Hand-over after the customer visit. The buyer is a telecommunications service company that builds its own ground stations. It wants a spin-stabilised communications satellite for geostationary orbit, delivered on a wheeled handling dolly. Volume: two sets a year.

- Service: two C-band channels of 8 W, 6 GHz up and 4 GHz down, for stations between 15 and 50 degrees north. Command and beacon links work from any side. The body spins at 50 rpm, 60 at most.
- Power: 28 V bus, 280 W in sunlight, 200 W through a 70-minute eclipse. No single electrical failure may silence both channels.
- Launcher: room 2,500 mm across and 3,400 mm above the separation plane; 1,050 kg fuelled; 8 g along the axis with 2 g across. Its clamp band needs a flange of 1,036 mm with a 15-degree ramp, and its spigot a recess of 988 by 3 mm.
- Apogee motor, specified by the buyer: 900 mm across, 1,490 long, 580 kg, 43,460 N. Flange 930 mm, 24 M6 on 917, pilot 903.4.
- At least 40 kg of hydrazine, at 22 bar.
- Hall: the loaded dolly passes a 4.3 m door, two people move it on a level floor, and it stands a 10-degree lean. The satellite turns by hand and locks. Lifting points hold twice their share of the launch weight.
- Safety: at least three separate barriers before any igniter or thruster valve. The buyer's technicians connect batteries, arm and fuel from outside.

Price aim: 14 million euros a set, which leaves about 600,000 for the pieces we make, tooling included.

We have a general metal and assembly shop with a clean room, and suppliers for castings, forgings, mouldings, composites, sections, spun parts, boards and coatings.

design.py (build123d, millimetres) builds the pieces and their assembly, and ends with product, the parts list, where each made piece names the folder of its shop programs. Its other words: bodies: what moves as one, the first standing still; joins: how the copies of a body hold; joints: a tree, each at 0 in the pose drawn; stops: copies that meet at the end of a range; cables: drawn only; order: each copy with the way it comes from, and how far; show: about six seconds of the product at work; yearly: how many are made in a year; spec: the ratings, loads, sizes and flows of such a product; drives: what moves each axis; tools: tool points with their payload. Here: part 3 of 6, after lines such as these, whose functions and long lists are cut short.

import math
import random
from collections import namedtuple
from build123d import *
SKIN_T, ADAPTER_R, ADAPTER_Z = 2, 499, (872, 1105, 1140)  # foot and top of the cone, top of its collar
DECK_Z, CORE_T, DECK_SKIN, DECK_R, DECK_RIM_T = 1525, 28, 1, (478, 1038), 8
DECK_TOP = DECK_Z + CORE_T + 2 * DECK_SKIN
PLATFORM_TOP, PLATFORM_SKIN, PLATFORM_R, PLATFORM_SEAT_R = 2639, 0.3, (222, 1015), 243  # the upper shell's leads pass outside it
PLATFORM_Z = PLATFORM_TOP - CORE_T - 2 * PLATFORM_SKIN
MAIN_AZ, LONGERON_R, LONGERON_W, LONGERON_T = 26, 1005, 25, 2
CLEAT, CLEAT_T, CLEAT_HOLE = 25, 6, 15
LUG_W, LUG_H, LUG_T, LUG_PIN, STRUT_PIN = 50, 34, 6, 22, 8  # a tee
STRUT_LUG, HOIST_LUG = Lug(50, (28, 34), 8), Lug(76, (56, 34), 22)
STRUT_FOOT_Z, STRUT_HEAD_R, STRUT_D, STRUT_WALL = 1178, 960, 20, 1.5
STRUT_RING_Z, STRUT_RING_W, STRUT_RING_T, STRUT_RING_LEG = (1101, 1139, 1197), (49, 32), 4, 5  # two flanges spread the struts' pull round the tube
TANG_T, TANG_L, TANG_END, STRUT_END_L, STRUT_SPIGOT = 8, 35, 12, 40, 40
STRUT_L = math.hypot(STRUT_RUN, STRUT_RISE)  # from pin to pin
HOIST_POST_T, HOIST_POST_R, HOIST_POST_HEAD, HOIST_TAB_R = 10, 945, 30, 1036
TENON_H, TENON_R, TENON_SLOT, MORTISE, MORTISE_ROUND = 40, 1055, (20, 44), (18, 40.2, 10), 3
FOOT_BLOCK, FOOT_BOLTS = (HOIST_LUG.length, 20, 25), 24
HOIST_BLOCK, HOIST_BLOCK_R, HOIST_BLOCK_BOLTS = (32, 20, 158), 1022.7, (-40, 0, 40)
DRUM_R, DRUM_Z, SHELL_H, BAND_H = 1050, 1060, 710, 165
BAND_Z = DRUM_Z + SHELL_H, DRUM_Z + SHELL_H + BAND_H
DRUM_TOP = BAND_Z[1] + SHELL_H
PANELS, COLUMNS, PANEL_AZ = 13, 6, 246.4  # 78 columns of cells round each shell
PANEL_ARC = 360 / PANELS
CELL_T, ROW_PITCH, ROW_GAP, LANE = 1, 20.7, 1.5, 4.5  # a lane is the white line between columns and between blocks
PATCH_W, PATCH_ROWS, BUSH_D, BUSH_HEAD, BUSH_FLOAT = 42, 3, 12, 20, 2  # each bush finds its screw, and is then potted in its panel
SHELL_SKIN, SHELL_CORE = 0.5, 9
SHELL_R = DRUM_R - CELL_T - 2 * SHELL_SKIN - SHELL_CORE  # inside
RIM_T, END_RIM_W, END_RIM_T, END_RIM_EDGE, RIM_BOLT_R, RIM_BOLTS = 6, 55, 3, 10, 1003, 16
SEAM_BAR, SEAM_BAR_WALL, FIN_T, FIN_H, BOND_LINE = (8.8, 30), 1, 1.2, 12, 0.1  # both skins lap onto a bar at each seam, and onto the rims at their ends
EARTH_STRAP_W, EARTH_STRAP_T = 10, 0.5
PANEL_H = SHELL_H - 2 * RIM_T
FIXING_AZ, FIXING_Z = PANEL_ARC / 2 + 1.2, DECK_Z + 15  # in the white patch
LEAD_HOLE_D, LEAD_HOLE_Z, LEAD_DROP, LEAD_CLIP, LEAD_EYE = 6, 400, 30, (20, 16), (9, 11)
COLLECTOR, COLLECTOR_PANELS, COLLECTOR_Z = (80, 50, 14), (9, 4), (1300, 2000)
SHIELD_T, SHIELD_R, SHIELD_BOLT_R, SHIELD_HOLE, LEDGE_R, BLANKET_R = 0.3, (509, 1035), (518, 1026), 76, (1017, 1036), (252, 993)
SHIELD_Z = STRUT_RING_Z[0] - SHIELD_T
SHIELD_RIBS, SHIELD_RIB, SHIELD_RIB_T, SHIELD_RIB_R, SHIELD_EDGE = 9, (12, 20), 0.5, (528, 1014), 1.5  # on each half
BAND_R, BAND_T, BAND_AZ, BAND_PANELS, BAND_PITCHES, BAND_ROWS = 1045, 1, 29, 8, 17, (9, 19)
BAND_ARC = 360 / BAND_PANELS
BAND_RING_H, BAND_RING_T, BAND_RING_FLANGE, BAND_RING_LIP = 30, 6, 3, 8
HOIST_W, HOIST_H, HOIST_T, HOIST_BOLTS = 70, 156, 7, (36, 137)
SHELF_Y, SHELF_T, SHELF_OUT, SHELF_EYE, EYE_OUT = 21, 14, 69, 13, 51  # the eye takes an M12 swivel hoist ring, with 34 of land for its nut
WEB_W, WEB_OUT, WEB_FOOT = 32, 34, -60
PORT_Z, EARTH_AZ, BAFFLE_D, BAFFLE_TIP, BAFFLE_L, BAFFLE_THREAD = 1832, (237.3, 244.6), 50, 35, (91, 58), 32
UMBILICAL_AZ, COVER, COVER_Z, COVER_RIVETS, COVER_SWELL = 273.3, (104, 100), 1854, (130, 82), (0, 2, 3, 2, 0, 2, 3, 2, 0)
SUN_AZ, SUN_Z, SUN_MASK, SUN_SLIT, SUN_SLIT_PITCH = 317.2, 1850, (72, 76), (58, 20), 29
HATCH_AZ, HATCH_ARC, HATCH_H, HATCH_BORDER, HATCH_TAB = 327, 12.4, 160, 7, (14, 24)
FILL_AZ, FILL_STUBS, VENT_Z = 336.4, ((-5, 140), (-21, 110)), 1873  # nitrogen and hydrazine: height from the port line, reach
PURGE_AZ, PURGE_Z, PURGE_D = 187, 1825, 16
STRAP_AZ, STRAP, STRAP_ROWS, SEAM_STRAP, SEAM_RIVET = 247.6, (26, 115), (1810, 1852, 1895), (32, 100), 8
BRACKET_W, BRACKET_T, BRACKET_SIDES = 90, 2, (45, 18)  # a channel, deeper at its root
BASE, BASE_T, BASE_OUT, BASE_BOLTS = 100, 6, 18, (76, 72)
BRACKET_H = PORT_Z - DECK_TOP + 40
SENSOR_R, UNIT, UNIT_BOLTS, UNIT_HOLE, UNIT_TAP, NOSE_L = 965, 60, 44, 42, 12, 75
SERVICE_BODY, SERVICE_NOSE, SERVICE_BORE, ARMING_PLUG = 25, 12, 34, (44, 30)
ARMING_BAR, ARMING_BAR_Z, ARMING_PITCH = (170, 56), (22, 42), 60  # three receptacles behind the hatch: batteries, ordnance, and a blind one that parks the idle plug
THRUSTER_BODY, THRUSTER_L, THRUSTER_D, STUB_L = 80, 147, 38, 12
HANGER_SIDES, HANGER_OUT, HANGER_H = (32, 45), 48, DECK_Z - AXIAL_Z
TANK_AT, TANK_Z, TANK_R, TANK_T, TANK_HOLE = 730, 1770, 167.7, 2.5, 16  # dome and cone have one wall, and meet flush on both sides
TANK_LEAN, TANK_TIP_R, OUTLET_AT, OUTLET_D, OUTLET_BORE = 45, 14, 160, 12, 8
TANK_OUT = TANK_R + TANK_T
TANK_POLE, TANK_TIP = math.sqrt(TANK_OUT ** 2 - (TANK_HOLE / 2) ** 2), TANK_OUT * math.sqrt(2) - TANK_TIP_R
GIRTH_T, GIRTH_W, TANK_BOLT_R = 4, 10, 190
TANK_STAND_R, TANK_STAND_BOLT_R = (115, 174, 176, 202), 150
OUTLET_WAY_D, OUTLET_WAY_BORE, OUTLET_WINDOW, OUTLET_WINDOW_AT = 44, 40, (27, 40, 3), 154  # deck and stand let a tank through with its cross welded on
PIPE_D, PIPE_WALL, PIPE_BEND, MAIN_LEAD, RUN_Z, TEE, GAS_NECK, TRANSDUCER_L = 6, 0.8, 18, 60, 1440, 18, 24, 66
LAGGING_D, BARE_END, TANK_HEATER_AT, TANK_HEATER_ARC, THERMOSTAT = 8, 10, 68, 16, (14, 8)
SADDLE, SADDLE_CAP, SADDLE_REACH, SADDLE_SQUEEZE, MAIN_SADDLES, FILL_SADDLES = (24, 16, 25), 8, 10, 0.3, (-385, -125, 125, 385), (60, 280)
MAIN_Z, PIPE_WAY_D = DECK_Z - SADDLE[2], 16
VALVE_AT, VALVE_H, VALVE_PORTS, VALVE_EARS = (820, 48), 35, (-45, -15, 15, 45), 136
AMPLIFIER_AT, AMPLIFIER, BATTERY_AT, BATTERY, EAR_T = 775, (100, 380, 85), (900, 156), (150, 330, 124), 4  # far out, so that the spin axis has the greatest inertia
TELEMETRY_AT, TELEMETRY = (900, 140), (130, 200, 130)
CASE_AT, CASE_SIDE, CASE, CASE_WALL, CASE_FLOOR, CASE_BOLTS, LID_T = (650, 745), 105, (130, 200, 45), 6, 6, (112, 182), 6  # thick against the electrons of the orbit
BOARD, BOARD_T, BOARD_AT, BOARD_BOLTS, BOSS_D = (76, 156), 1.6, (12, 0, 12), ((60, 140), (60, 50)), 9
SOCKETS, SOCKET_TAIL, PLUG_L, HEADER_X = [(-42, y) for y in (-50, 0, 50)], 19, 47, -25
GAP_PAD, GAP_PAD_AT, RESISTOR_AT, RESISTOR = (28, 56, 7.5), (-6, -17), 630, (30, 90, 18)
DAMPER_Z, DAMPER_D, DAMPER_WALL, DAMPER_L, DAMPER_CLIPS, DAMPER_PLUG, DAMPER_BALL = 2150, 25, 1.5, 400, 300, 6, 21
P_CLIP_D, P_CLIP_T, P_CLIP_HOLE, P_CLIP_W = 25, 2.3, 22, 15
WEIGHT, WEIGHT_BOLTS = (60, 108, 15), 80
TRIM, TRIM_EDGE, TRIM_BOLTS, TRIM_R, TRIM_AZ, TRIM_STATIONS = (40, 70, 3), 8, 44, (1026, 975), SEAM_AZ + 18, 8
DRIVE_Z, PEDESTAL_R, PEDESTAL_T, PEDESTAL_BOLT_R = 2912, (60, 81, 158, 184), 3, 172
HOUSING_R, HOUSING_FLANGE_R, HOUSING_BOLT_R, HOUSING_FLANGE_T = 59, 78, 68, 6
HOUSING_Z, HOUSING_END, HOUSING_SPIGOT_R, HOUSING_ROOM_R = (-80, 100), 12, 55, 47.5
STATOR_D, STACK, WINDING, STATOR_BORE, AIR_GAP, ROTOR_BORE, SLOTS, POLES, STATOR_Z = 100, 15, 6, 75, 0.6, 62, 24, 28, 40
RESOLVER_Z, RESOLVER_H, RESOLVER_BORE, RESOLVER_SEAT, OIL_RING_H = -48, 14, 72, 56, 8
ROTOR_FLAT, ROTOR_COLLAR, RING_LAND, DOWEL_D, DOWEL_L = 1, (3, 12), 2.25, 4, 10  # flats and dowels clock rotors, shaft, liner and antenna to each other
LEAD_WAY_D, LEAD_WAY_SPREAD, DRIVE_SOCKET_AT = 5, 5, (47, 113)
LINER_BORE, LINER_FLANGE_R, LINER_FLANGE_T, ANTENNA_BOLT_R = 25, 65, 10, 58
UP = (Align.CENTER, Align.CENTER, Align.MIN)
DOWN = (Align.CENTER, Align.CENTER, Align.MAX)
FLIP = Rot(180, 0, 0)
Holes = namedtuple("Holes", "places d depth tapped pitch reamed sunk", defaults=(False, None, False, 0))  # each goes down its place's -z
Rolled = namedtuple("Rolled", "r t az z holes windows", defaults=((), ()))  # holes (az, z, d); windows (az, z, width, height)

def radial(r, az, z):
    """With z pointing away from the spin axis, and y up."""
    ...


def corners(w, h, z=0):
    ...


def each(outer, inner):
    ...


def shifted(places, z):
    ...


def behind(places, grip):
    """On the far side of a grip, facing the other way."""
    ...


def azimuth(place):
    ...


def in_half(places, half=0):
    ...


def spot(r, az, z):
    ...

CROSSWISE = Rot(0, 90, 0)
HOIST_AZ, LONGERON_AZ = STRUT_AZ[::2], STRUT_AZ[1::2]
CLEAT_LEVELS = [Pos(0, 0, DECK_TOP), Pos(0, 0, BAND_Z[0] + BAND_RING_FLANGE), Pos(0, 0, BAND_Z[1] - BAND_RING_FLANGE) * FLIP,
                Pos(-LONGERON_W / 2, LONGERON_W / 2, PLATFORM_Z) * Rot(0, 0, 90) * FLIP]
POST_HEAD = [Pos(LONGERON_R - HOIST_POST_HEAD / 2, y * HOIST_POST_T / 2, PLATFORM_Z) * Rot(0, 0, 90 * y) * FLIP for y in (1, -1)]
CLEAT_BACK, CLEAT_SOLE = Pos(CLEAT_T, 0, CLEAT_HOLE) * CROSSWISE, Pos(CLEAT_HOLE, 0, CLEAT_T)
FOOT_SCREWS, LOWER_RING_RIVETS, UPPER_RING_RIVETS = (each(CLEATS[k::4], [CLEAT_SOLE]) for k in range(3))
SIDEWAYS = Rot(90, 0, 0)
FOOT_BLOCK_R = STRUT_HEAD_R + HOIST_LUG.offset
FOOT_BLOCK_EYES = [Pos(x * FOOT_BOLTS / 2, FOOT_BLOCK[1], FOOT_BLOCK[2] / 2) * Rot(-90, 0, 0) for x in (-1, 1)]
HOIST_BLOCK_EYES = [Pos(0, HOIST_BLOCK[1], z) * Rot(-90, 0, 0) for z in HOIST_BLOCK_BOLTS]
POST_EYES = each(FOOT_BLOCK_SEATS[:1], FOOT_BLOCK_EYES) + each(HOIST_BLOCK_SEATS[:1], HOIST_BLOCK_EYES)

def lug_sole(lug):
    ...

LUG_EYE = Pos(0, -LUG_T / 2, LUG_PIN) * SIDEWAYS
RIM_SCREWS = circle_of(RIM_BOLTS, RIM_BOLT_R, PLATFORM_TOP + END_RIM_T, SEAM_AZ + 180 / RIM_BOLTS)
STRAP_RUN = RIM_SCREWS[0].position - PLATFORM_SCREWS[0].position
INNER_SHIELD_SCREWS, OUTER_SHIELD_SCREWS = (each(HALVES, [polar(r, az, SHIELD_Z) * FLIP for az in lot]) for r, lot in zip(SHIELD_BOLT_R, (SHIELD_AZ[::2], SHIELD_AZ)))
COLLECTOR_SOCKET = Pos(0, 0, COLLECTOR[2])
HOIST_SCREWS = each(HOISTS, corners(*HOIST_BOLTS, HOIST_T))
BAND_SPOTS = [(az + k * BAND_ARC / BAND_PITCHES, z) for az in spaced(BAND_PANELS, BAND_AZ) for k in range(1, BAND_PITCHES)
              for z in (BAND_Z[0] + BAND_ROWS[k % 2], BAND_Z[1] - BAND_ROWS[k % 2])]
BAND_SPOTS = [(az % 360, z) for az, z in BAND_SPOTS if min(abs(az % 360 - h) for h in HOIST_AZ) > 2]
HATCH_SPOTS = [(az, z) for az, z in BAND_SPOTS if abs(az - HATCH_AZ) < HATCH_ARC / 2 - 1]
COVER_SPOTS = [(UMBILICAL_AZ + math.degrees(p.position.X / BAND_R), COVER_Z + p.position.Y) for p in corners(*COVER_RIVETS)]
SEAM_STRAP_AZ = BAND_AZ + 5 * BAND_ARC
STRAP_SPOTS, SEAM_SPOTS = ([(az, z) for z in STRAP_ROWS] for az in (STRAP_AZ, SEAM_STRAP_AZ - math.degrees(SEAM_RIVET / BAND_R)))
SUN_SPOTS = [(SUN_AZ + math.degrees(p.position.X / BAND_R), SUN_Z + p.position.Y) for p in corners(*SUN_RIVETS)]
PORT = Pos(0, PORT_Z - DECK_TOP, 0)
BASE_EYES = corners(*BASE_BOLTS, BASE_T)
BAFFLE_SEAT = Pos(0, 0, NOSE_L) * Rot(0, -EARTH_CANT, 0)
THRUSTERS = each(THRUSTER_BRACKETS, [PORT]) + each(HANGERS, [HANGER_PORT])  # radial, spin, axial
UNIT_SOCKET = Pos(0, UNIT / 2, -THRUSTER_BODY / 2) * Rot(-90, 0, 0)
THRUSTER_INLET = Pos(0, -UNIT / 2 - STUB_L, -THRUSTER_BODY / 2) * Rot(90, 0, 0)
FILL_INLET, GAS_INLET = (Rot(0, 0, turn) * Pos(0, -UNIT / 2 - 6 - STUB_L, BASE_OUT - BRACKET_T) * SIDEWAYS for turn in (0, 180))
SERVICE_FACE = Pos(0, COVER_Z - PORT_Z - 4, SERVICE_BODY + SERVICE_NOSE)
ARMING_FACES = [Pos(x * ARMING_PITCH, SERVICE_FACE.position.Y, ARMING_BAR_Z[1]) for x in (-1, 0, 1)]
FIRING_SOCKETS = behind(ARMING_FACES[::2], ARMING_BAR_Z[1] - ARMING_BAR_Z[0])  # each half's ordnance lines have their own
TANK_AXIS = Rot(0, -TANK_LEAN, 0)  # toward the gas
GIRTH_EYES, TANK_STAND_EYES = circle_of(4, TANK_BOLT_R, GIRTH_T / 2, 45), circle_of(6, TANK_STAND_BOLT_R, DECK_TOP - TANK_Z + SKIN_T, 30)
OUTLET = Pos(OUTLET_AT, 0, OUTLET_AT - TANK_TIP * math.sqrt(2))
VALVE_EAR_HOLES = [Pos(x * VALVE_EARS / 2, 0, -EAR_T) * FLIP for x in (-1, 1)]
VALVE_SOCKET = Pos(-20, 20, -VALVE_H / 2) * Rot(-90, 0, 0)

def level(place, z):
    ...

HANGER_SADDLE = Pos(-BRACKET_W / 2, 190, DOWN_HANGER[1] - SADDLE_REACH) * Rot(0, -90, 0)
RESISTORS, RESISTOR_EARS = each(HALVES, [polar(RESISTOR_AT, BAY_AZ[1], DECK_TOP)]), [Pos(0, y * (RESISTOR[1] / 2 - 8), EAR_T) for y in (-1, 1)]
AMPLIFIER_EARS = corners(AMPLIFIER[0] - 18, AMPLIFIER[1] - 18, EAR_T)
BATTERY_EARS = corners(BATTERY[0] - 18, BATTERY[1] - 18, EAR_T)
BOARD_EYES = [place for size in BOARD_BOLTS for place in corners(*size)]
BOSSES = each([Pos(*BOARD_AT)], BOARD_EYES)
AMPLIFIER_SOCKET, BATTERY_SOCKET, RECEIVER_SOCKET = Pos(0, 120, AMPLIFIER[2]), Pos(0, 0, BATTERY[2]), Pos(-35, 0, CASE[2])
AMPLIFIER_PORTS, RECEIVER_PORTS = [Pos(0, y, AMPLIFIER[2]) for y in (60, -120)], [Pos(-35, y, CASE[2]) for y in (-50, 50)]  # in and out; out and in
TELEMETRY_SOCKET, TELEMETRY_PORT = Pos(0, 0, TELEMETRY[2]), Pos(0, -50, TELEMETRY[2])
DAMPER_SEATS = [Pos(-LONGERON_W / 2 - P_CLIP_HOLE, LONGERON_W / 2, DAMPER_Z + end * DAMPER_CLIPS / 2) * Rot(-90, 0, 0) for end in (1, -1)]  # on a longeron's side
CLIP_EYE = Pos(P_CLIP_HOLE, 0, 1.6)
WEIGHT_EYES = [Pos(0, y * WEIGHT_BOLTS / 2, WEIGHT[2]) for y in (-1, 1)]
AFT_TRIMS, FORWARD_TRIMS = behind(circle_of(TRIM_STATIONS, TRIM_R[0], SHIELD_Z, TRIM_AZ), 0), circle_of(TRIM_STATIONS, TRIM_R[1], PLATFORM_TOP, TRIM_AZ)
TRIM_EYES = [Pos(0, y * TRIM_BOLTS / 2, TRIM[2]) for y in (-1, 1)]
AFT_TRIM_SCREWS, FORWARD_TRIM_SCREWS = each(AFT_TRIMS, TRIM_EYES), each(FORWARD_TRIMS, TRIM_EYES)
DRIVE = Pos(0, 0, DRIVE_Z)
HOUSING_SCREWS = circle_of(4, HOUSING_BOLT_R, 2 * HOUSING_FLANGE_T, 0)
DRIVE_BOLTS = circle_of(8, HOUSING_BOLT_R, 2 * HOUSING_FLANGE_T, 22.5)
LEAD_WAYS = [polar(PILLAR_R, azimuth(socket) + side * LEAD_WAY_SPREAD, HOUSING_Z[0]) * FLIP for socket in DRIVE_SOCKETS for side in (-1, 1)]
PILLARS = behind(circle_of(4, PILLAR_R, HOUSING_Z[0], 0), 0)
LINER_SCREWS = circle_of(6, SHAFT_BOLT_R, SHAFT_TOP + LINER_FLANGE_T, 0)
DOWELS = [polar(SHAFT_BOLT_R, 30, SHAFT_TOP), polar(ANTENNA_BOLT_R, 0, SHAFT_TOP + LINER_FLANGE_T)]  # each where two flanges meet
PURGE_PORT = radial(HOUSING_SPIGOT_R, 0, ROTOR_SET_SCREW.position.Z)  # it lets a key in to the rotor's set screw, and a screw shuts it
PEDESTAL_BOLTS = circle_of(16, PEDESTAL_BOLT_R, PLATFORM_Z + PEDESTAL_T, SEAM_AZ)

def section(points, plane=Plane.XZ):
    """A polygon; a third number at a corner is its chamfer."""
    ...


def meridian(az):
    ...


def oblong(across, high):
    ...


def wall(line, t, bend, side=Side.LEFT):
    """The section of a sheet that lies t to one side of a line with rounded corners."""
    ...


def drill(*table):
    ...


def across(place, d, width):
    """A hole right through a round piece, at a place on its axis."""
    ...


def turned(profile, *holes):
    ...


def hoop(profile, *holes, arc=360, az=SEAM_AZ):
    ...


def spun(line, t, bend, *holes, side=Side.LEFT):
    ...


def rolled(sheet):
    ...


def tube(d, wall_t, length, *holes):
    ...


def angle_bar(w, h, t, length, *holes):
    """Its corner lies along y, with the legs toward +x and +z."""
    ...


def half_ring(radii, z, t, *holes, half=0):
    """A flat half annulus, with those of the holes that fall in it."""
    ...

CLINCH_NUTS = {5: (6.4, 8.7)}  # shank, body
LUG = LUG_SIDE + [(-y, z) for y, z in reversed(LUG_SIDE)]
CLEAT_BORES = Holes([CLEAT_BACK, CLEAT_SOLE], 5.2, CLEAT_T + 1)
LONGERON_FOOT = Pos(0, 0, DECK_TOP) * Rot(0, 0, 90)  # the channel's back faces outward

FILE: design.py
LONGERON_HOLES = Holes(each([LONGERON_FOOT.inverse()], each(CLEAT_LEVELS, [CLEAT_BACK * Pos(0, 0, -CLEAT_T)]) + each(DAMPER_SEATS, [Pos(P_CLIP_HOLE, 0, 0)])), 5.1, LONGERON_T + 1)
STRUT_END_HOLE = across(SIDEWAYS, STRUT_PIN + 0.1, TANG_T)


def lug_holes(lug):
    return Holes(lug_sole(lug), 5.2, LUG_T + 1), Holes([LUG_EYE], STRUT_PIN + 0.1, LUG_T + 1)


def make_lug(lug):
    with BuildPart() as tee:
        extrude(section(LUG, Plane.YZ.offset(-lug.offset)), lug.length / 2, both=True)
        drill(*lug_holes(lug))
    return tee.part


def make_cleat():
    return angle_bar(CLEAT, CLEAT, CLEAT_T, CLEAT, CLEAT_BORES)


def make_strut():
    return tube(STRUT_D, STRUT_WALL, STRUT_L - 2 * STRUT_END_L)


STRUT_PLUG_R = STRUT_D / 2 - STRUT_WALL - 0.05
STRUT_END = [(0, -TANG_END), (STRUT_D / 2, -TANG_END, 1), (STRUT_D / 2, STRUT_END_L), (STRUT_PLUG_R, STRUT_END_L), (STRUT_PLUG_R, STRUT_END_L + STRUT_SPIGOT, 1), (0, STRUT_END_L + STRUT_SPIGOT)]


def make_strut_end():
    with BuildPart() as end:
        revolve(section(STRUT_END), Axis.Z)
        with Locations(*[(0, y * (TANG_T + STRUT_D) / 2, TANG_L) for y in (-1, 1)]):
            Box(2 * STRUT_D, STRUT_D, 2 * TANG_L, align=DOWN, mode=Mode.SUBTRACT)
        drill(STRUT_END_HOLE)
    return end.part


def make_longeron():
    with BuildPart() as channel:
        with BuildSketch():
            Rectangle(LONGERON_W, LONGERON_W, align=(Align.CENTER, Align.MIN))
            with Locations((0, LONGERON_T)):
                Rectangle(LONGERON_W - 2 * LONGERON_T, LONGERON_W, align=(Align.CENTER, Align.MIN), mode=Mode.SUBTRACT)
        extrude(amount=PLATFORM_Z - DECK_TOP)
        drill(LONGERON_HOLES)
    return channel.part


POST_FLAT = Pos(0, HOIST_POST_T / 2, 0) * SIDEWAYS  # the plate's x is the radius, and its y the height
TAB_Z, TOE_R = (BAND_Z[0] + BAND_RING_FLANGE + 1, BAND_Z[1] - BAND_RING_FLANGE - 1), FOOT_BLOCK_R + FOOT_BLOCK[0] / 2
TENON_Z = [(sum(BAND_Z) + side * TENON_H) / 2 for side in (-1, 1)]
HOIST_POST = [(HOIST_POST_R, DECK_TOP), (TOE_R, DECK_TOP), (TOE_R, DECK_TOP + FOOT_BLOCK[2]), (LONGERON_R, DECK_TOP + 3 * FOOT_BLOCK[2]), (LONGERON_R, TAB_Z[0]), (HOIST_TAB_R, TAB_Z[0]),
              *oblong((HOIST_TAB_R, TENON_R), TENON_Z), (HOIST_TAB_R, TAB_Z[1]), (LONGERON_R, TAB_Z[1]), (LONGERON_R, PLATFORM_Z), (LONGERON_R - HOIST_POST_HEAD, PLATFORM_Z), (HOIST_POST_R, TAB_Z[1])]
HOIST_POST_HOLES = tuple(Holes([Pos(p.position.X, p.position.Z, HOIST_POST_T) for p in places], d, HOIST_POST_T + 1) for places, d in ((POST_EYES, 8.2), ([POST_HEAD[0] * CLEAT_BACK], 5.1)))
FOOT_BLOCK_HOLES = (Holes(FOOT_BLOCK_EYES, 8.2, FOOT_BLOCK[1] + 1),
                    Holes([Pos(x * HOIST_LUG.holes[0] / 2, (HOIST_LUG.holes[1] - HOIST_POST_T) / 2, 0) * FLIP for x in (-1, 1)], 5, FOOT_BLOCK[2] - 5, True))
HOIST_BLOCK_HOLES = (Holes(HOIST_BLOCK_EYES, 8.2, HOIST_BLOCK[1] + 1),
                     Holes([Pos(HOIST_BLOCK[0] / 2, (HOIST_BOLTS[0] - HOIST_POST_T) / 2, z * HOIST_BOLTS[1] / 2) * CROSSWISE for z in (-1, 1)], 5, HOIST_BLOCK[0] - 10, True))


def make_hoist_post():
    with BuildPart() as post:
        extrude(section(HOIST_POST, Plane.XY), HOIST_POST_T)
        drill(*HOIST_POST_HOLES)
    return post.part


def make_foot_block():
    with BuildPart() as block:
        Box(*FOOT_BLOCK, align=(Align.CENTER, Align.MIN, Align.MIN))
        drill(*FOOT_BLOCK_HOLES)
    return block.part


def make_hoist_block():
    with BuildPart() as block:
        Box(*HOIST_BLOCK, align=(Align.CENTER, Align.MIN, Align.CENTER))
        drill(*HOIST_BLOCK_HOLES)
    return block.part

# ======== Solar drum

def shell_layer(r, t, side=0.02, end=0):
    """One layer of a panel, short of its sides and ends by so much. The upper shell takes the same panels upside down, with leads through both holes."""
    return Rolled(r, t, (side, PANEL_ARC - side), (end, PANEL_H - end), [(FIXING_AZ, FIXING_Z - DRUM_Z - RIM_T, BUSH_D + 2 * BUSH_FLOAT), (PANEL_ARC / 2, LEAD_HOLE_Z, LEAD_HOLE_D)])


def fins(root, way):
    """The corners of a rim's two fins, which lie against the skins, from outside inward."""
    inner, outer, tip = SHELL_R + SHELL_SKIN + BOND_LINE, SHELL_R + SHELL_SKIN + SHELL_CORE - BOND_LINE, root + way * FIN_H
    return [corner for r in (outer, inner + FIN_T) for corner in ((r, root), (r, tip), (r - FIN_T, tip), (r - FIN_T, root))]


INNER_SKIN, OUTER_SKIN = shell_layer(SHELL_R, SHELL_SKIN), shell_layer(SHELL_R + SHELL_SKIN + SHELL_CORE, SHELL_SKIN)
SEAM_BAR_L = PANEL_H - 2 * FIN_H
WAIST_RIM = [(SHELL_R, 0), (DRUM_R, 0), (DRUM_R, RIM_T), *fins(RIM_T, 1), (SHELL_R, RIM_T)]
END_RIM = [(DRUM_R - END_RIM_W, 0), *fins(0, -1)[::-1], (DRUM_R, 0), (DRUM_R, RIM_T), (DRUM_R - END_RIM_EDGE, RIM_T), (DRUM_R - END_RIM_EDGE, END_RIM_T), (DRUM_R - END_RIM_W, END_RIM_T)]
END_RIM_HOLES = Holes([Pos(level(p, END_RIM_T)) for p in in_half(RIM_SCREWS)], 5.5, END_RIM_T + 1)
LEDGE_Z = STRUT_RING_Z[0], STRUT_RING_Z[0] + STRUT_RING_T
AFT_RIM = [(LEDGE_R[1], DRUM_Z), (DRUM_R, DRUM_Z), (DRUM_R, DRUM_Z + RIM_T), *fins(DRUM_Z + RIM_T, 1)[:4], (SHELL_R - BOND_LINE, DRUM_Z + RIM_T), (SHELL_R - BOND_LINE, LEDGE_Z[1]),
           (LEDGE_R[0], LEDGE_Z[1]), (LEDGE_R[0], LEDGE_Z[0]), (LEDGE_R[1], LEDGE_Z[0])]
TRIM_NUTS = behind(AFT_TRIM_SCREWS, TRIM[2] + SHIELD_T + STRUT_RING_T)
AFT_RIM_HOLES = Holes(in_half(shifted(OUTER_SHIELD_SCREWS, -SHIELD_T)), 3, STRUT_RING_T + 1, True), Holes(in_half(TRIM_NUTS), CLINCH_NUTS[5][0], STRUT_RING_T + 1)


def make_inner_skin():
    return rolled(INNER_SKIN)


def make_shell_core():
    return rolled(shell_layer(SHELL_R + SHELL_SKIN, SHELL_CORE, math.degrees((SEAM_BAR[1] / 2 + BOND_LINE) / SHELL_R), FIN_H))


def make_seam_bar():
    with BuildPart() as bar:
        with BuildSketch():
            Rectangle(*SEAM_BAR)
            offset(amount=-SEAM_BAR_WALL, mode=Mode.SUBTRACT)
        extrude(amount=SEAM_BAR_L)
    return bar.part


def make_outer_skin():
    return rolled(OUTER_SKIN)


def make_end_rim():
    return hoop(END_RIM, END_RIM_HOLES, arc=180)


def make_aft_rim():
    return hoop(AFT_RIM, *AFT_RIM_HOLES, arc=180)


def make_waist_rim():
    return hoop(WAIST_RIM, arc=180)


def make_cell_blanket(blocks, patch):
    """Six strings of cells under glass."""
    block_of = [b for b, count in enumerate(blocks) for _ in range(count)]
    rows = [k * ROW_PITCH + b * (LANE - ROW_GAP) for k, b in enumerate(block_of)]
    rows = [z + (PANEL_H - rows[-1] - ROW_PITCH + ROW_GAP) / 2 for z in rows]
    arc, layer, high = lambda mm: math.degrees(mm / DRUM_R), (DRUM_R - CELL_T, DRUM_R), ROW_PITCH - ROW_GAP
    column = PANEL_ARC / COLUMNS
    with BuildPart() as string:
        with BuildSketch(meridian(arc(LANE / 2))):
            with Locations(*[(DRUM_R - CELL_T / 2, z + high / 2) for z in rows]):
                Rectangle(CELL_T, high)
        revolve(axis=Axis.Z, revolution_arc=column - arc(LANE))
        revolve(section(oblong(layer, (rows[0], rows[-1])), meridian(0.75 * column)), Axis.Z, arc(1.5))
    with BuildPart() as blanket:
        with PolarLocations(0, COLUMNS, 0, PANEL_ARC):
            add(string.part)
        revolve(section(oblong(layer, (rows[0], rows[0] + 1.5)), meridian(column / 2)), Axis.Z, PANEL_ARC - column)
        if patch:
            top = sum(blocks[:-1]) - 1
            revolve(section(oblong((layer[0] - 1, DRUM_R + 1), (rows[top - PATCH_ROWS + 1] - 1, rows[top] + high + 1)), meridian(PANEL_ARC / 2)), Axis.Z, arc(PATCH_W), mode=Mode.SUBTRACT)
    return blanket.part


BUSH_L = DRUM_R - CELL_T - DECK_R[1]


def make_shell_bush():
    return turned([(2.75, -BUSH_L), (BUSH_D / 2, -BUSH_L, 0.5), (BUSH_D / 2, 0), (BUSH_HEAD / 2, 0), (BUSH_HEAD / 2, 2, 0.5), (2.75, 2)])


def make_lead_bush():
    r, end = LEAD_HOLE_D / 2 - 0.1, SHELL_CORE + SHELL_SKIN
    return turned([(1.5, -1.6), (r + 1.5, -1.6), (r + 1.5, -0.1), (r, -0.1), (r, end, 0.4), (1.5, end)])


def make_lead_clip():
    with BuildPart() as clip:
        Box(LEAD_CLIP[0], LEAD_CLIP[0], 1.5, align=UP)
        Box(5, LEAD_EYE[1] + 3, LEAD_CLIP[1], align=UP)
        drill(across(Pos(0, 0, LEAD_EYE[0]) * CROSSWISE, LEAD_EYE[1], 5))
    return clip.part


def make_collector():
    """Its back is curved to the shell."""
    with BuildPart() as collector:
        Box(*COLLECTOR, align=UP)
        with Locations(Pos(0, 0, SHELL_R) * SIDEWAYS):
            Cylinder(SHELL_R - 0.05, 2 * COLLECTOR[1], mode=Mode.INTERSECT)
        socket_boss(COLLECTOR_SOCKET)
    return collector.part


def make_aft_shield(half):
    return half_ring(SHIELD_R, SHIELD_Z, SHIELD_T, Holes(INNER_SHIELD_SCREWS + OUTER_SHIELD_SCREWS, 3.6, 1), Holes(AFT_TRIM_SCREWS, 5.5, 1), Holes(THRUSTERS[4:], SHIELD_HOLE, 1), half=half)


SHIELD_RIB_L = SHIELD_RIB_R[1] - SHIELD_RIB_R[0]


def make_shield_rib():
    t = SHIELD_RIB_T
    with BuildPart() as rib:
        extrude(wall([(-SHIELD_RIB[0] / 2, t), (SHIELD_RIB[0] / 2 - t, t), (SHIELD_RIB[0] / 2 - t, SHIELD_RIB[1])], t, 2 * t, Side.RIGHT), SHIELD_RIB_L, dir=(0, 1, 0))
    return rib.part


def make_forward_blanket():
    with BuildPart() as blanket:
        add(half_ring(BLANKET_R, PLATFORM_TOP, SHIELD_T))
        with Locations(*in_half(FORWARD_TRIMS)):
            Box(2 * (TRIM[0] - TRIM_EDGE + 2), TRIM[1] + 4, 2, mode=Mode.SUBTRACT)
    return blanket.part


def make_earth_strap():
    """From a screw of the platform, over the blanket and up onto the upper shell's rim."""
    length, eye = math.hypot(STRAP_RUN.X, STRAP_RUN.Y), EARTH_STRAP_W / 2
    under = [(-eye, 0), (eye, 0), (eye + 2, SHIELD_T), (length - 4 * eye, SHIELD_T), (length - 2 * eye, END_RIM_T), (length + eye, END_RIM_T)]
    with BuildPart() as strap:
        extrude(section(under + [(x, z + EARTH_STRAP_T) for x, z in reversed(under)]), eye, both=True)
        drill(Holes([Pos(x, 0, END_RIM_T + 1) for x in (0, length)], 5.3, END_RIM_T + 2))
    return strap.part


# ======== Waist band

def band_ring_profile(upper):
    lip = SHELL_R - 1  # centres the shell
    profile = [(LONGERON_R + 0.5, 0), (lip - 3, 0), (lip - 3, -BAND_RING_LIP), (lip, -BAND_RING_LIP), (lip, 0), (BAND_R, 0), (BAND_R, BAND_RING_H),
               (BAND_R - BAND_RING_T, BAND_RING_H), (BAND_R - BAND_RING_T, BAND_RING_FLANGE), (LONGERON_R + 0.5, BAND_RING_FLANGE)]
    return [(r, BAND_Z[1] - z if upper else BAND_Z[0] + z) for r, z in profile]


def band_ring_holes(upper):
    own = lambda places: [p for p in in_half(places) if (p.position.Z > sum(BAND_Z) / 2) == upper]
    return (Holes(own([radial(BAND_R, az, z) for az, z in BAND_SPOTS]), 3, BAND_RING_T + 1, True), Holes(own(shifted(HOIST_SCREWS, -HOIST_T - BAND_T)), 6, BAND_RING_T + 1),
            Holes(own(shifted(LOWER_RING_RIVETS + UPPER_RING_RIVETS, -CLEAT_T)), 5.1, BAND_RING_FLANGE + 1))


def make_band_ring(upper):
    return hoop(band_ring_profile(upper), *band_ring_holes(upper), arc=180)


def band_panel(k, holes=(), windows=()):
    start = BAND_AZ + k * BAND_ARC
    slots = [(az, sum(BAND_Z) / 2, *TENON_SLOT) for az in HOIST_AZ if start < az < start + BAND_ARC]
    screws = [(az, z, 3.4) for az, z in BAND_SPOTS] + [(azimuth(p), p.position.Z, 5.8) for p in shifted(HOIST_SCREWS, -HOIST_T)]
    return Rolled(BAND_R, BAND_T, (start + 0.04, start + BAND_ARC - 0.04), (BAND_Z[0] + 0.5, BAND_Z[1] - 0.5), [h for h in screws if start < h[0] < start + BAND_ARC] + list(holes), slots + list(windows))


def thruster_panel(branch):
    """The far side's ports."""
    mouth = azimuth(THRUSTERS[2 + branch] * Pos(0, 0, THRUSTER_L + 18))
    return band_panel(2 * branch, [(azimuth(THRUSTERS[branch]), PORT_Z, THRUSTER_D + 8)], [(mouth, PORT_Z, 76, THRUSTER_D + 14)])


def patch_on_band(layer, az, z, size, holes=(), windows=()):
    half = math.degrees(size[0] / 2 / BAND_R)
    return Rolled(BAND_R + layer * BAND_T, BAND_T, (az - half, az + half), (z - size[1] / 2, z + size[1] / 2), holes, windows)


def riveted(spots):
    return [(az, z, 3.2) for az, z in spots]


HATCH_W, HATCH_Z = math.radians(HATCH_ARC) * BAND_R, sum(BAND_Z) / 2
HATCH_HOLES = [(az, z, 3.4) for az, z in HATCH_SPOTS]
TAB_AZ = sorted({az for az, _ in HATCH_SPOTS})
BETWEEN_TABS = list(zip([HATCH_AZ - HATCH_ARC / 2] + TAB_AZ, TAB_AZ + [HATCH_AZ + HATCH_ARC / 2]))
FRAME_LIGHT = HATCH_H / 2 - HATCH_BORDER - HATCH_TAB[0] / 2  # from a side tab to the top or bottom border
BAND_SHEETS = dict(
    spin_up=thruster_panel(0), plain=band_panel(1), spin_down=thruster_panel(1), purge=band_panel(3, [(PURGE_AZ, PURGE_Z, PURGE_D)]),
    earth=band_panel(4, [(az, PORT_Z, BAFFLE_D + 3) for az in EARTH_AZ] + riveted(STRAP_SPOTS + SEAM_SPOTS)),
    band_strap=patch_on_band(1, STRAP_AZ, HATCH_Z, STRAP, riveted(STRAP_SPOTS)), seam_strap=patch_on_band(-1, SEAM_STRAP_AZ, HATCH_Z, SEAM_STRAP, riveted(SEAM_SPOTS)),
    umbilical=band_panel(5, riveted(COVER_SPOTS), [(UMBILICAL_AZ, COVER_Z, 76, 72)]),
    hatch=band_panel(6, [(FILL_AZ, PORT_Z + y, 14) for y, _ in FILL_STUBS] + [(FILL_AZ, VENT_Z, 12)] + riveted(SUN_SPOTS), [(SUN_AZ, SUN_Z, 60, 52), (HATCH_AZ, HATCH_Z, HATCH_W - 30, 100)]),
    hatch_cover=patch_on_band(1, HATCH_AZ, HATCH_Z, (HATCH_W, HATCH_H), HATCH_HOLES),
    hatch_frame=patch_on_band(2, HATCH_AZ, HATCH_Z, (HATCH_W, HATCH_H), HATCH_HOLES, [(HATCH_AZ, HATCH_Z, HATCH_W - 4 * HATCH_BORDER, HATCH_H - 2 * HATCH_TAB[1])]
                              + [((a + b) / 2, HATCH_Z + y * (FRAME_LIGHT + HATCH_TAB[0]) / 2, math.radians(b - a) * BAND_R - HATCH_TAB[0], FRAME_LIGHT) for a, b in BETWEEN_TABS for y in (-1, 1)]),
    umbilical_seat=patch_on_band(-1, UMBILICAL_AZ, COVER_Z, (COVER_RIVETS[0] + 16, COVER_RIVETS[1] + 16), riveted(COVER_SPOTS), [(UMBILICAL_AZ, COVER_Z, 72, 68)]),
    sun_mask=patch_on_band(1, SUN_AZ, SUN_Z, SUN_MASK, riveted(SUN_SPOTS), [(SUN_AZ, SUN_Z + y * SUN_SLIT_PITCH / 2, *SUN_SLIT) for y in (-1, 1)]))


def make_band_sheet(kind):
    return rolled(BAND_SHEETS[kind])


def make_umbilical_cover():
    """A patch of gold foil, which swells above and below a crease."""
    crease, r, steps = random.Random(0), BAND_R + BAND_T, len(COVER_SWELL) - 1
    across_ = [UMBILICAL_AZ + math.degrees(COVER[0] * (k / steps - 0.5) / r) for k in range(steps + 1)]
    with BuildPart() as patch:
        for row, swell in enumerate(COVER_SWELL):
            front = [spot(r + 0.5 + (swell + crease.uniform(0, 1.5)) * (0 < k < steps), az, 0) for k, az in enumerate(across_)]
            with BuildSketch(Plane.XY.offset(COVER_Z + COVER[1] * (row / steps - 0.5))):
                Polygon(*front, *(spot(r - 1, az, 0) for az in (across_[-1], across_[0])), align=None)
        loft(ruled=True)
        Cylinder(r, DRUM_TOP, align=UP, mode=Mode.SUBTRACT)
    return patch.part


HOIST_SAG = BAND_R + BAND_T - math.sqrt((BAND_R + BAND_T) ** 2 - (HOIST_W / 2) ** 2)  # its back is hollowed to the band
HOIST_EYE = Holes([Pos(0, SHELF_Y + SHELF_T, EYE_OUT) * Rot(-90, 0, 0)], SHELF_EYE, SHELF_T + 1)
HOIST_FILLET = 8.5


def make_hoist_fitting():
    with BuildPart() as fitting:
        with BuildSketch(Plane.XY.offset(-1)) as base:
            RectangleRounded(HOIST_W, HOIST_H, 6)
            with GridLocations(*HOIST_BOLTS, 2, 2):
                Circle(2.75, mode=Mode.SUBTRACT)
        extrude(amount=HOIST_T + 1)
        with Locations(Pos(0, 0, -BAND_R - BAND_T) * SIDEWAYS):
            Cylinder(BAND_R + BAND_T, 2 * HOIST_H, mode=Mode.SUBTRACT)
        with BuildSketch() as web:
            Polygon((-HOIST_W / 2, SHELF_Y), (-WEB_W / 2, SHELF_Y), (-WEB_W / 3, WEB_FOOT), (WEB_W / 3, WEB_FOOT), (WEB_W / 2, SHELF_Y), (HOIST_W / 2, SHELF_Y),
                    (HOIST_W / 2, SHELF_Y + SHELF_T), (-HOIST_W / 2, SHELF_Y + SHELF_T), align=None)
            fillet([v for v in vertices() if abs(v.X) < HOIST_W / 2 - 1], HOIST_FILLET)
        extrude(amount=WEB_OUT)
        with Locations((0, SHELF_Y + SHELF_T / 2, 0)):
            Box(HOIST_W, SHELF_T, SHELF_OUT, align=UP)
        extrude(section([(WEB_FOOT, HOIST_T + 3), (SHELF_Y, WEB_OUT), (WEB_FOOT, WEB_OUT)], Plane.YZ), HOIST_W, both=True, mode=Mode.SUBTRACT)
        with BuildSketch() as mortise:
            RectangleRounded(*MORTISE[:2], MORTISE_ROUND)
        extrude(amount=MORTISE[2], both=True, mode=Mode.SUBTRACT)
        drill(HOIST_EYE)
    return fitting.part


def make_baffle(length):
    r, thread = BAFFLE_D / 2, BAFFLE_THREAD / 2
    return turned([(12, -13), (thread, -13, 1), (thread, -2.5), (thread - 1.2, -2.5), (thread - 1.2, 0), (r, 0, 1), (r, length - 18, 6), (BAFFLE_TIP / 2, length - 18), (BAFFLE_TIP / 2, length, 2), (12, length)])


def make_purge_cap():
    spigot = PURGE_D / 2 - 0.15
    return turned([(0, -5), (spigot, -5, 1), (spigot, 0), (11, 0), (11, 12, 5), (0, 12)])


# ======== Brackets, sensors and propulsion

def channel(span, sides, *holes):
    """A web on z = 0, along y, whose sides are folded up and taper."""
    t, (low, high), deep = BRACKET_T, span, max(sides)
    half = [(BRACKET_W / 2 - t, deep), (BRACKET_W / 2 - t, t)]
    with BuildPart() as piece:
        extrude(Pos(0, low, 0) * wall(half + [(-x, z) for x, z in reversed(half)], t, t), high - low, dir=(0, 1, 0))
        extrude(section([(low, sides[0]), (high, sides[1]), (high, deep + 1), (low, deep + 1)], Plane.YZ), BRACKET_W, both=True, mode=Mode.SUBTRACT)
        drill(*holes)
    return piece.part


def square_plate(window, holes):
    with BuildPart() as plate:
        with BuildSketch():
            RectangleRounded(BASE, BASE, 3)
            Circle(window / 2, mode=Mode.SUBTRACT)
        extrude(amount=BASE_T)
        drill(holes)
    return plate.part


BRACKET_SPAN, HANGER_SPAN = (BASE_T, BRACKET_H), (0, HANGER_H - BASE_T)
BRACKET_HOLES = Holes([PORT * Pos(0, 0, BRACKET_T)], UNIT_HOLE, BRACKET_T + 1), Holes(each([PORT], corners(UNIT_BOLTS, UNIT_BOLTS, BRACKET_T)), 4.5, BRACKET_T + 1)
BASE_HOLES, THRUSTER_PLATE_HOLES = Holes(BASE_EYES, 5.5, BASE_T + 1), Holes(corners(UNIT_BOLTS, UNIT_BOLTS, BASE_T), 4.5, BASE_T + 1)
HANGER_HOLE = Holes([HANGER_SADDLE], 5.5, BRACKET_T + 1)


def make_rim_bracket():
    return channel(BRACKET_SPAN, BRACKET_SIDES, *BRACKET_HOLES)


def make_thruster_hanger():
    return channel(HANGER_SPAN, HANGER_SIDES, HANGER_HOLE)


def make_bracket_base():
    return square_plate(16, BASE_HOLES)


def make_thruster_plate():
    return square_plate(UNIT_HOLE, THRUSTER_PLATE_HOLES)


def socket_boss(place):
    """A keyed socket for an M12 x 1 plug."""
    with Locations(place):
        Cylinder(10, 4, align=UP)
    drill(Holes([place * Pos(0, 0, 4)], 12, 9))


REAR_TAPS = Holes(corners(UNIT_BOLTS, UNIT_BOLTS), 4, UNIT_TAP)
FRONT_TAPS = Holes(behind(corners(UNIT_BOLTS, UNIT_BOLTS), 0), 4, UNIT_TAP)
PIPE_BORE = PIPE_D - 2 * PIPE_WALL


def stub(mouth, depth):
    """A pipe stub that ends at mouth, with its bore."""
    with Locations(mouth):
        Cylinder(PIPE_D / 2, STUB_L, align=DOWN)
    drill(Holes([mouth], PIPE_BORE, depth))


def make_earth_sensor():
    with BuildPart() as sensor:
        Box(UNIT, UNIT, 110, align=DOWN)
        Cylinder(UNIT_HOLE / 2 - 1, NOSE_L + 3, align=UP)
        split(bisect_by=Plane(BAFFLE_SEAT), keep=Keep.BOTTOM)
        drill(REAR_TAPS, Holes([BAFFLE_SEAT], BAFFLE_THREAD, 15))
        socket_boss(UNIT_SOCKET)
    return sensor.part


def make_sun_sensor():
    with BuildPart() as sensor:
        Box(UNIT, UNIT, 50, align=UP)
        with Locations((0, SUN_Z - PORT_Z, 20)):
            Box(66, 58, NOSE_L - 19, align=UP)
        drill(FRONT_TAPS)
        socket_boss(FLIP)
    return sensor.part


def make_service_socket():
    with BuildPart() as socket:
        Box(UNIT, UNIT + 20, SERVICE_BODY, align=UP)
        with Locations(SERVICE_FACE):
            Cylinder(SERVICE_BORE / 2 + 4, SERVICE_NOSE, align=DOWN)
        drill(FRONT_TAPS, Holes([SERVICE_FACE], SERVICE_BORE, SERVICE_NOSE))
        socket_boss(FLIP)
    return socket.part


def make_arming_panel():
    low, high = ARMING_BAR_Z
    with BuildPart() as panel:
        Box(UNIT, UNIT + 20, SERVICE_BODY, align=UP)
        with Locations(ARMING_FACES[1]):
            Box(*ARMING_BAR, high - low, align=DOWN)
        drill(FRONT_TAPS, Holes(ARMING_FACES, SERVICE_BORE, SERVICE_NOSE))
        for place in [FLIP] + FIRING_SOCKETS:
            socket_boss(place)
    return panel.part


def make_arming_plug():
    nose, (d, length) = SERVICE_NOSE - 1, ARMING_PLUG
    return turned([(0, -nose), (SERVICE_BORE / 2, -nose, 1), (SERVICE_BORE / 2, 0), (d / 2, 0), (d / 2, length, 2), (0, length)])


def make_fill_valve():
    with BuildPart() as valve:
        Box(UNIT, UNIT + 12, 45, align=UP)
        for y, reach in FILL_STUBS:
            with Locations((0, y, 0)):
                Cylinder(6, reach, align=UP)
        drill(FRONT_TAPS)
        stub(FILL_INLET, 40)
        stub(GAS_INLET, 40)
    return valve.part


def make_thruster():
    with BuildPart() as thruster:
        Box(UNIT, UNIT, THRUSTER_BODY, align=DOWN)  # the valve
        Cylinder(THRUSTER_D / 2, THRUSTER_L, align=UP)  # heat shield round the catalyst bed
        revolve(section([(0, -THRUSTER_BODY / 2), (1, -THRUSTER_BODY / 2), (1, 50), (10, 55), (10, 90), (2, 100), (THRUSTER_D / 2 - 3, THRUSTER_L), (0, THRUSTER_L)]), Axis.Z, mode=Mode.SUBTRACT)
        drill(REAR_TAPS)
        stub(THRUSTER_INLET, UNIT / 2 + STUB_L + 2)
        socket_boss(UNIT_SOCKET)
    return thruster.part


def make_tank_half():
    with BuildPart() as half:
        with BuildSketch(Plane.XZ):
            Circle(TANK_OUT)
            Circle(TANK_R, mode=Mode.SUBTRACT)
            with Locations((TANK_HOLE / 2, 0)):
                Rectangle(2 * TANK_R, 2 * TANK_R, align=(Align.MIN, Align.MIN), mode=Mode.INTERSECT)
        revolve(axis=Axis.Z)
    return half.part


def cone_line(inset):
    """From the outlet's flat, up the cone and round the sphere to the seam; so far under the outer face."""
    r, flat = TANK_OUT - inset, inset - TANK_TIP
    with BuildLine(Plane.XZ) as line:
        FilletPolyline((OUTLET_BORE / 2, flat), (r * math.sqrt(2) + flat, flat), (r / math.sqrt(2), -r / math.sqrt(2)), radius=3 * TANK_T - inset)
        CenterArc((0, 0), r, -45, 45)
    return line.wire()


def make_tank_cone():
    outside, inside = cone_line(0), cone_line(TANK_T)
    with BuildPart() as cone:
        ends = [Edge.make_line(outside.vertices().sort_by(Axis.X)[k], inside.vertices().sort_by(Axis.X)[k]) for k in (0, -1)]
        revolve(Face(Wire(outside.edges() + inside.edges() + ends)), Axis.Z)
    return cone.part


def make_girth_ring():
    bore = TANK_OUT + 0.2
    with BuildPart() as ring:
        with BuildSketch():
            Circle(bore + GIRTH_W)
            with PolarLocations(TANK_BOLT_R - 8, 4, 45):
                SlotCenterToCenter(16, 24)
            Circle(bore, mode=Mode.SUBTRACT)
            with PolarLocations(TANK_BOLT_R, 4, 45):
                Circle(3.3, mode=Mode.SUBTRACT)
        extrude(amount=GIRTH_T / 2, both=True)
    return ring.part


OUTLET_L = TANK_Z + OUTLET.position.Z - MAIN_Z - TEE


def make_tank_outlet():
    with BuildPart() as outlet:
        with BuildSketch(Plane.XY.offset(-OUTLET_L)):
            Circle(OUTLET_D / 2)
            Circle(OUTLET_BORE / 2, mode=Mode.SUBTRACT)
        extrude(amount=OUTLET_L + OUTLET_D)
        split(bisect_by=Plane(TANK_AXIS), keep=Keep.BOTTOM)
    return outlet.part


def make_gas_tee():
    with BuildPart() as tee:
        Box(12, 12, 12)
        revolve(section([(0, -GAS_NECK - 3), (TANK_HOLE / 2 - 0.1, -GAS_NECK - 3), (TANK_HOLE / 2 - 0.1, -GAS_NECK), (12, -GAS_NECK), (12, 4 - GAS_NECK), (5, 4 - GAS_NECK), (5, 0), (0, 0)]), Axis.Z)
        for mouth in (Rot(-90, 0, 0), SIDEWAYS):
            stub(mouth * Pos(0, 0, TEE), TEE + 1)
        drill(Holes([Pos(0, 0, -GAS_NECK - 3) * FLIP], 6, GAS_NECK + 6))
    return tee.part


def make_tank_heater():
    with BuildPart() as heater:
        with BuildSketch(Plane.XZ):
            Circle(TANK_OUT + 0.8)
            Circle(TANK_OUT + 0.1, mode=Mode.SUBTRACT)
            Polygon((0, 0), (2 * TANK_OUT * math.tan(math.radians(TANK_HEATER_ARC)), 2 * TANK_OUT), (0, 2 * TANK_OUT), align=None, mode=Mode.INTERSECT)
            with Locations((0, TANK_OUT + 0.3)):
                Rectangle(THERMOSTAT[0] / 2, THERMOSTAT[1], align=(Align.MIN, Align.MIN))
        revolve(axis=Axis.Z)
    return heater.part


TANK_STAND = list(zip(TANK_STAND_R, [DECK_TOP - TANK_Z + SKIN_T] * 2 + [-GIRTH_T / 2] * 2))
TANK_STAND_HOLES = Holes(TANK_STAND_EYES, 5.5, SKIN_T + 1), Holes(shifted(GIRTH_EYES, -GIRTH_T), 6.6, SKIN_T + 1)


def make_tank_stand():
    with BuildPart() as stand:
        add(spun(TANK_STAND, SKIN_T, 3 * SKIN_T, *TANK_STAND_HOLES, side=Side.RIGHT))
        with BuildSketch(Plane((OUTLET_WINDOW_AT, 0, DECK_TOP - TANK_Z))):
            RectangleRounded(*OUTLET_WINDOW)
        extrude(amount=SKIN_T + 1, both=True, mode=Mode.SUBTRACT)
    return stand.part


def make_pipe_cross():
    with BuildPart() as cross:
        Box(12, 12, 12)
        with Locations((0, 0, 0)):
            Cylinder(6, TEE, align=UP)
        for mouth in (Rot(-90, 0, 0), SIDEWAYS, Rot(0, -90, 0)):
            stub(mouth * Pos(0, 0, TEE), TEE + 2)
        drill(Holes([Pos(0, 0, TEE)], OUTLET_BORE, TEE + 3))
    return cross.part


def make_pressure_transducer():
    return turned([(0, 8), (PIPE_BORE / 2, 8), (PIPE_BORE / 2, 0), (PIPE_D / 2, 0), (PIPE_D / 2, 16), (12, 16), (12, TRANSDUCER_L, 2), (0, TRANSDUCER_L)])


def make_latch_valve():
    with BuildPart() as valve:
        Box(VALVE_EARS - 20, 40, VALVE_H, align=DOWN)
        Box(VALVE_EARS + 16, 24, EAR_T, align=DOWN)
        for x in VALVE_PORTS:
            stub(Pos(x, 0, -VALVE_H - STUB_L) * FLIP, STUB_L + 12)
        with Locations(Pos(0, 0, 10 - VALVE_H) * CROSSWISE):
            Cylinder(3, VALVE_PORTS[-1] - VALVE_PORTS[0] + 8, mode=Mode.SUBTRACT)  # the gallery, drawn open
        drill(Holes(VALVE_EAR_HOLES, 5.5, EAR_T + 1))
        socket_boss(VALVE_SOCKET)
    return valve.part


def make_pipe(points, d=PIPE_D, wall_t=PIPE_WALL):
    with BuildPart() as pipe:
        with BuildLine() as path:
            FilletPolyline(*points, radius=PIPE_BEND)
        with BuildSketch(Plane(points[0], z_dir=points[1] - points[0])):
            Circle(d / 2)
            Circle(d / 2 - wall_t, mode=Mode.SUBTRACT)
        sweep(path=path.wire())
    return pipe.part


def make_pipe_heater(points):
    first, last = (end + (inner - end).normalized() * BARE_END for end, inner in (points[:2], points[:-3:-1]))
    return make_pipe([first, *points[1:-1], last], LAGGING_D, (LAGGING_D - PIPE_D) / 2 - 0.1)


def saddle_half(low, high):
    with BuildPart() as half:
        with Locations((SADDLE_REACH / 2, 0, low)):
            Box(*SADDLE[:2], high - low, align=UP)
        drill(across(Pos(SADDLE_REACH, 0, SADDLE[2]) * SIDEWAYS, LAGGING_D - SADDLE_SQUEEZE, SADDLE[1]), Holes([Pos(0, 0, high)], 5.5, high + 1))
    return half.part


def make_saddle():
    return saddle_half(0, SADDLE[2])


def make_saddle_cap():
    return saddle_half(SADDLE[2], SADDLE[2] + SADDLE_CAP)


# ======== Electrics and other equipment

CASE_ROUND, POCKET_ROUND, COLUMN = 6, 5.5, 18
LID_HOLES, LID_BOLT_HOLES = Holes([Pos(x, y, LID_T) for x, y in SOCKETS], 16, LID_T + 1, True, 1.5), Holes(corners(*CASE_BOLTS, LID_T), 5.5, LID_T + 1)


def case_outline():
    with BuildSketch() as sketch:
        RectangleRounded(*CASE[:2], CASE_ROUND)
        with GridLocations(*CASE_BOLTS, 2, 2):
            Circle(2.75, mode=Mode.SUBTRACT)
    return sketch.sketch


def make_case():
    with BuildPart() as case:
        extrude(case_outline(), CASE[2])
        with BuildSketch(Plane.XY.offset(CASE_FLOOR)):
            Rectangle(CASE[0] - 2 * CASE_WALL, CASE[1] - 2 * COLUMN)
            Rectangle(CASE[0] - 2 * COLUMN, CASE[1] - 2 * CASE_WALL)
            fillet(vertices(), POCKET_ROUND)
        extrude(amount=CASE[2], mode=Mode.SUBTRACT)
        with Locations(*BOSSES):
            Cylinder(BOSS_D / 2, BOARD_AT[2] - CASE_FLOOR, align=DOWN)
        drill(Holes(BOSSES, 3, BOARD_AT[2] + 1))
    return case.part


def make_case_lid():
    with BuildPart() as lid:
        extrude(case_outline(), LID_T)
        drill(LID_HOLES)
    return lid.part


def make_board():
    with BuildPart() as board:
        with BuildSketch():
            Rectangle(*BOARD)
            with Locations(*BOARD_EYES):
                Circle(1.6, mode=Mode.SUBTRACT)
        extrude(amount=BOARD_T)
    return board.part


def make_socket():
    return turned([(0, -SOCKET_TAIL), (4, -SOCKET_TAIL), (4, -15), (8, -15), (8, 0), (10, 0), (10, 4, 0.4), (6, 4), (6, -5), (0, -5)])


def make_plug():
    return turned([(0, -8.5), (6, -8.5, 0.4), (6, 0), (10, 0), (10, 6), (9.5, 6), (9.5, PLUG_L - 10), (8.5, PLUG_L - 10), (8.5, PLUG_L, 1), (0, PLUG_L)])

def radio_unit(size, ears, socket, ports):
    with BuildPart() as unit:
        Box(size[0], size[1], EAR_T, align=UP)
        Box(size[0] - 8, size[1] - 40, size[2], align=UP)
        fillet(unit.edges().filter_by(Axis.Z), 3)
        drill(Holes(ears, 5.5, EAR_T + 1))
        socket_boss(socket)
        with Locations(*ports):
            Cylinder(4, 10, align=UP)  # coaxial ports
    return unit.part


def make_amplifier():
    return radio_unit(AMPLIFIER, AMPLIFIER_EARS, AMPLIFIER_SOCKET, AMPLIFIER_PORTS)


def make_receiver():
    return radio_unit(CASE, corners(*CASE_BOLTS, EAR_T), RECEIVER_SOCKET, RECEIVER_PORTS)


def make_telemetry_unit():
    return radio_unit(TELEMETRY, corners(*CASE_BOLTS, EAR_T), TELEMETRY_SOCKET, [TELEMETRY_PORT])


def make_battery():
    with BuildPart() as battery:
        Box(*BATTERY[:2], EAR_T, align=UP)
        Box(24, BATTERY[1] - 40, BATTERY[2], align=UP)  # the spine between two rows of ten cells
        with GridLocations(0, 28, 1, 9):
            Box(BATTERY[0] - 8, 2, BATTERY[2] - 20, align=UP)
        with GridLocations(84, 28, 2, 10):
            Box(60, 26, BATTERY[2] - 10, align=UP)
        with Locations(*[(x, 0, 0) for x in (-58, -26, 26, 58)]):
            with GridLocations(0, 28, 1, 10):
                Box(7, 7, BATTERY[2] - 3, align=UP)  # terminals
        drill(Holes(BATTERY_EARS, 5.5, EAR_T + 1))
        socket_boss(BATTERY_SOCKET)
    return battery.part


def make_charge_resistor():
    with BuildPart() as resistor:
        Box(*RESISTOR[:2], EAR_T, align=UP)
        Box(RESISTOR[0] - 8, RESISTOR[1] - 36, RESISTOR[2], align=UP)
        drill(Holes(RESISTOR_EARS, 5.5, EAR_T + 1))
    return resistor.part


def make_gap_pad():
    """Drawn as it is sold: the board squeezes it by a fifth."""
    with BuildPart() as pad:
        Box(*GAP_PAD, align=UP)
    return pad.part


def make_p_clip():
    r = P_CLIP_D / 2 + P_CLIP_T
    with BuildPart() as clip:
        Box(P_CLIP_HOLE + 8, P_CLIP_W, 1.6, align=(Align.MIN, Align.CENTER, Align.MIN))
        with Locations(Pos(0, 0, r + 0.05) * Rot(90, 0, 0)):
            Cylinder(r, P_CLIP_W)
        with Locations(Pos(0, 0, r) * Rot(90, 0, 0)):
            Cylinder(P_CLIP_D / 2, P_CLIP_W, mode=Mode.SUBTRACT)
        drill(Holes([CLIP_EYE], 5.3, 3))
    return clip.part


def make_damper_tube():
    return tube(DAMPER_D, DAMPER_WALL, DAMPER_L)


def make_damper_cap():
    plug = DAMPER_D / 2 - DAMPER_WALL - 0.1
    return turned([(0, -DAMPER_PLUG), (plug, -DAMPER_PLUG, 0.5), (plug, 0), (DAMPER_D / 2, 0), (DAMPER_D / 2, 5, 1), (0, 5)])


def make_damper_ball():
    with BuildPart() as ball:
        Sphere(DAMPER_BALL / 2)
    return ball.part


WEIGHT_HOLES = Holes(WEIGHT_EYES, 5.5, WEIGHT[2] + 1)


def make_balance_plate():
    with BuildPart() as plate:
        Box(*WEIGHT, align=UP)
        drill(WEIGHT_HOLES)
    return plate.part


def make_trim_plate():
    with BuildPart() as plate:
        with BuildSketch():
            with Locations((TRIM_EDGE - TRIM[0] / 2, 0)):
                RectangleRounded(*TRIM[:2], 3)
        extrude(amount=TRIM[2])
        drill(Holes(TRIM_EYES, 5.5, TRIM[2] + 1))
    return plate.part


# ======== Despin drive

PEDESTAL = list(zip(PEDESTAL_R, [DRIVE_Z - PEDESTAL_T] * 2 + [PLATFORM_Z] * 2))
PEDESTAL_HOLES = (Holes(PEDESTAL_BOLTS + shifted(each([DRIVE], HOUSING_SCREWS), -2 * HOUSING_FLANGE_T), 5.5, PEDESTAL_T + 1),  # four of them clear the tips of the housing screws
                  Holes(shifted(each([DRIVE], DRIVE_BOLTS), -2 * HOUSING_FLANGE_T), CLINCH_NUTS[5][0], PEDESTAL_T + 1))
STATOR_SEAT_R, RESOLVER_TOP = STATOR_D / 2 + 0.025, RESOLVER_Z + RESOLVER_H
LOWER_HOUSING_HOLES = (Holes(shifted(HOUSING_SCREWS, -HOUSING_FLANGE_T), 5, HOUSING_FLANGE_T + 1, True), Holes(shifted(DRIVE_BOLTS, -HOUSING_FLANGE_T), 5.5, HOUSING_FLANGE_T + 1),
                       Holes(LEAD_WAYS, LEAD_WAY_D, RESOLVER_TOP - HOUSING_Z[0] + 2), Holes(PILLARS, 4, 12, True))
UPPER_HOUSING_HOLES = Holes(HOUSING_SCREWS + DRIVE_BOLTS, 5.5, HOUSING_FLANGE_T + 1), Holes([PURGE_PORT], 6, 9, True)
DOWEL_TIGHT, DOWEL_FREE = DOWEL_D - 0.02, DOWEL_D + 0.03
SHAFT_HOLES = Holes(shifted(LINER_SCREWS, -LINER_FLANGE_T), 4, 9, True), Holes(DOWELS[:1], DOWEL_TIGHT, 9, reamed=True)
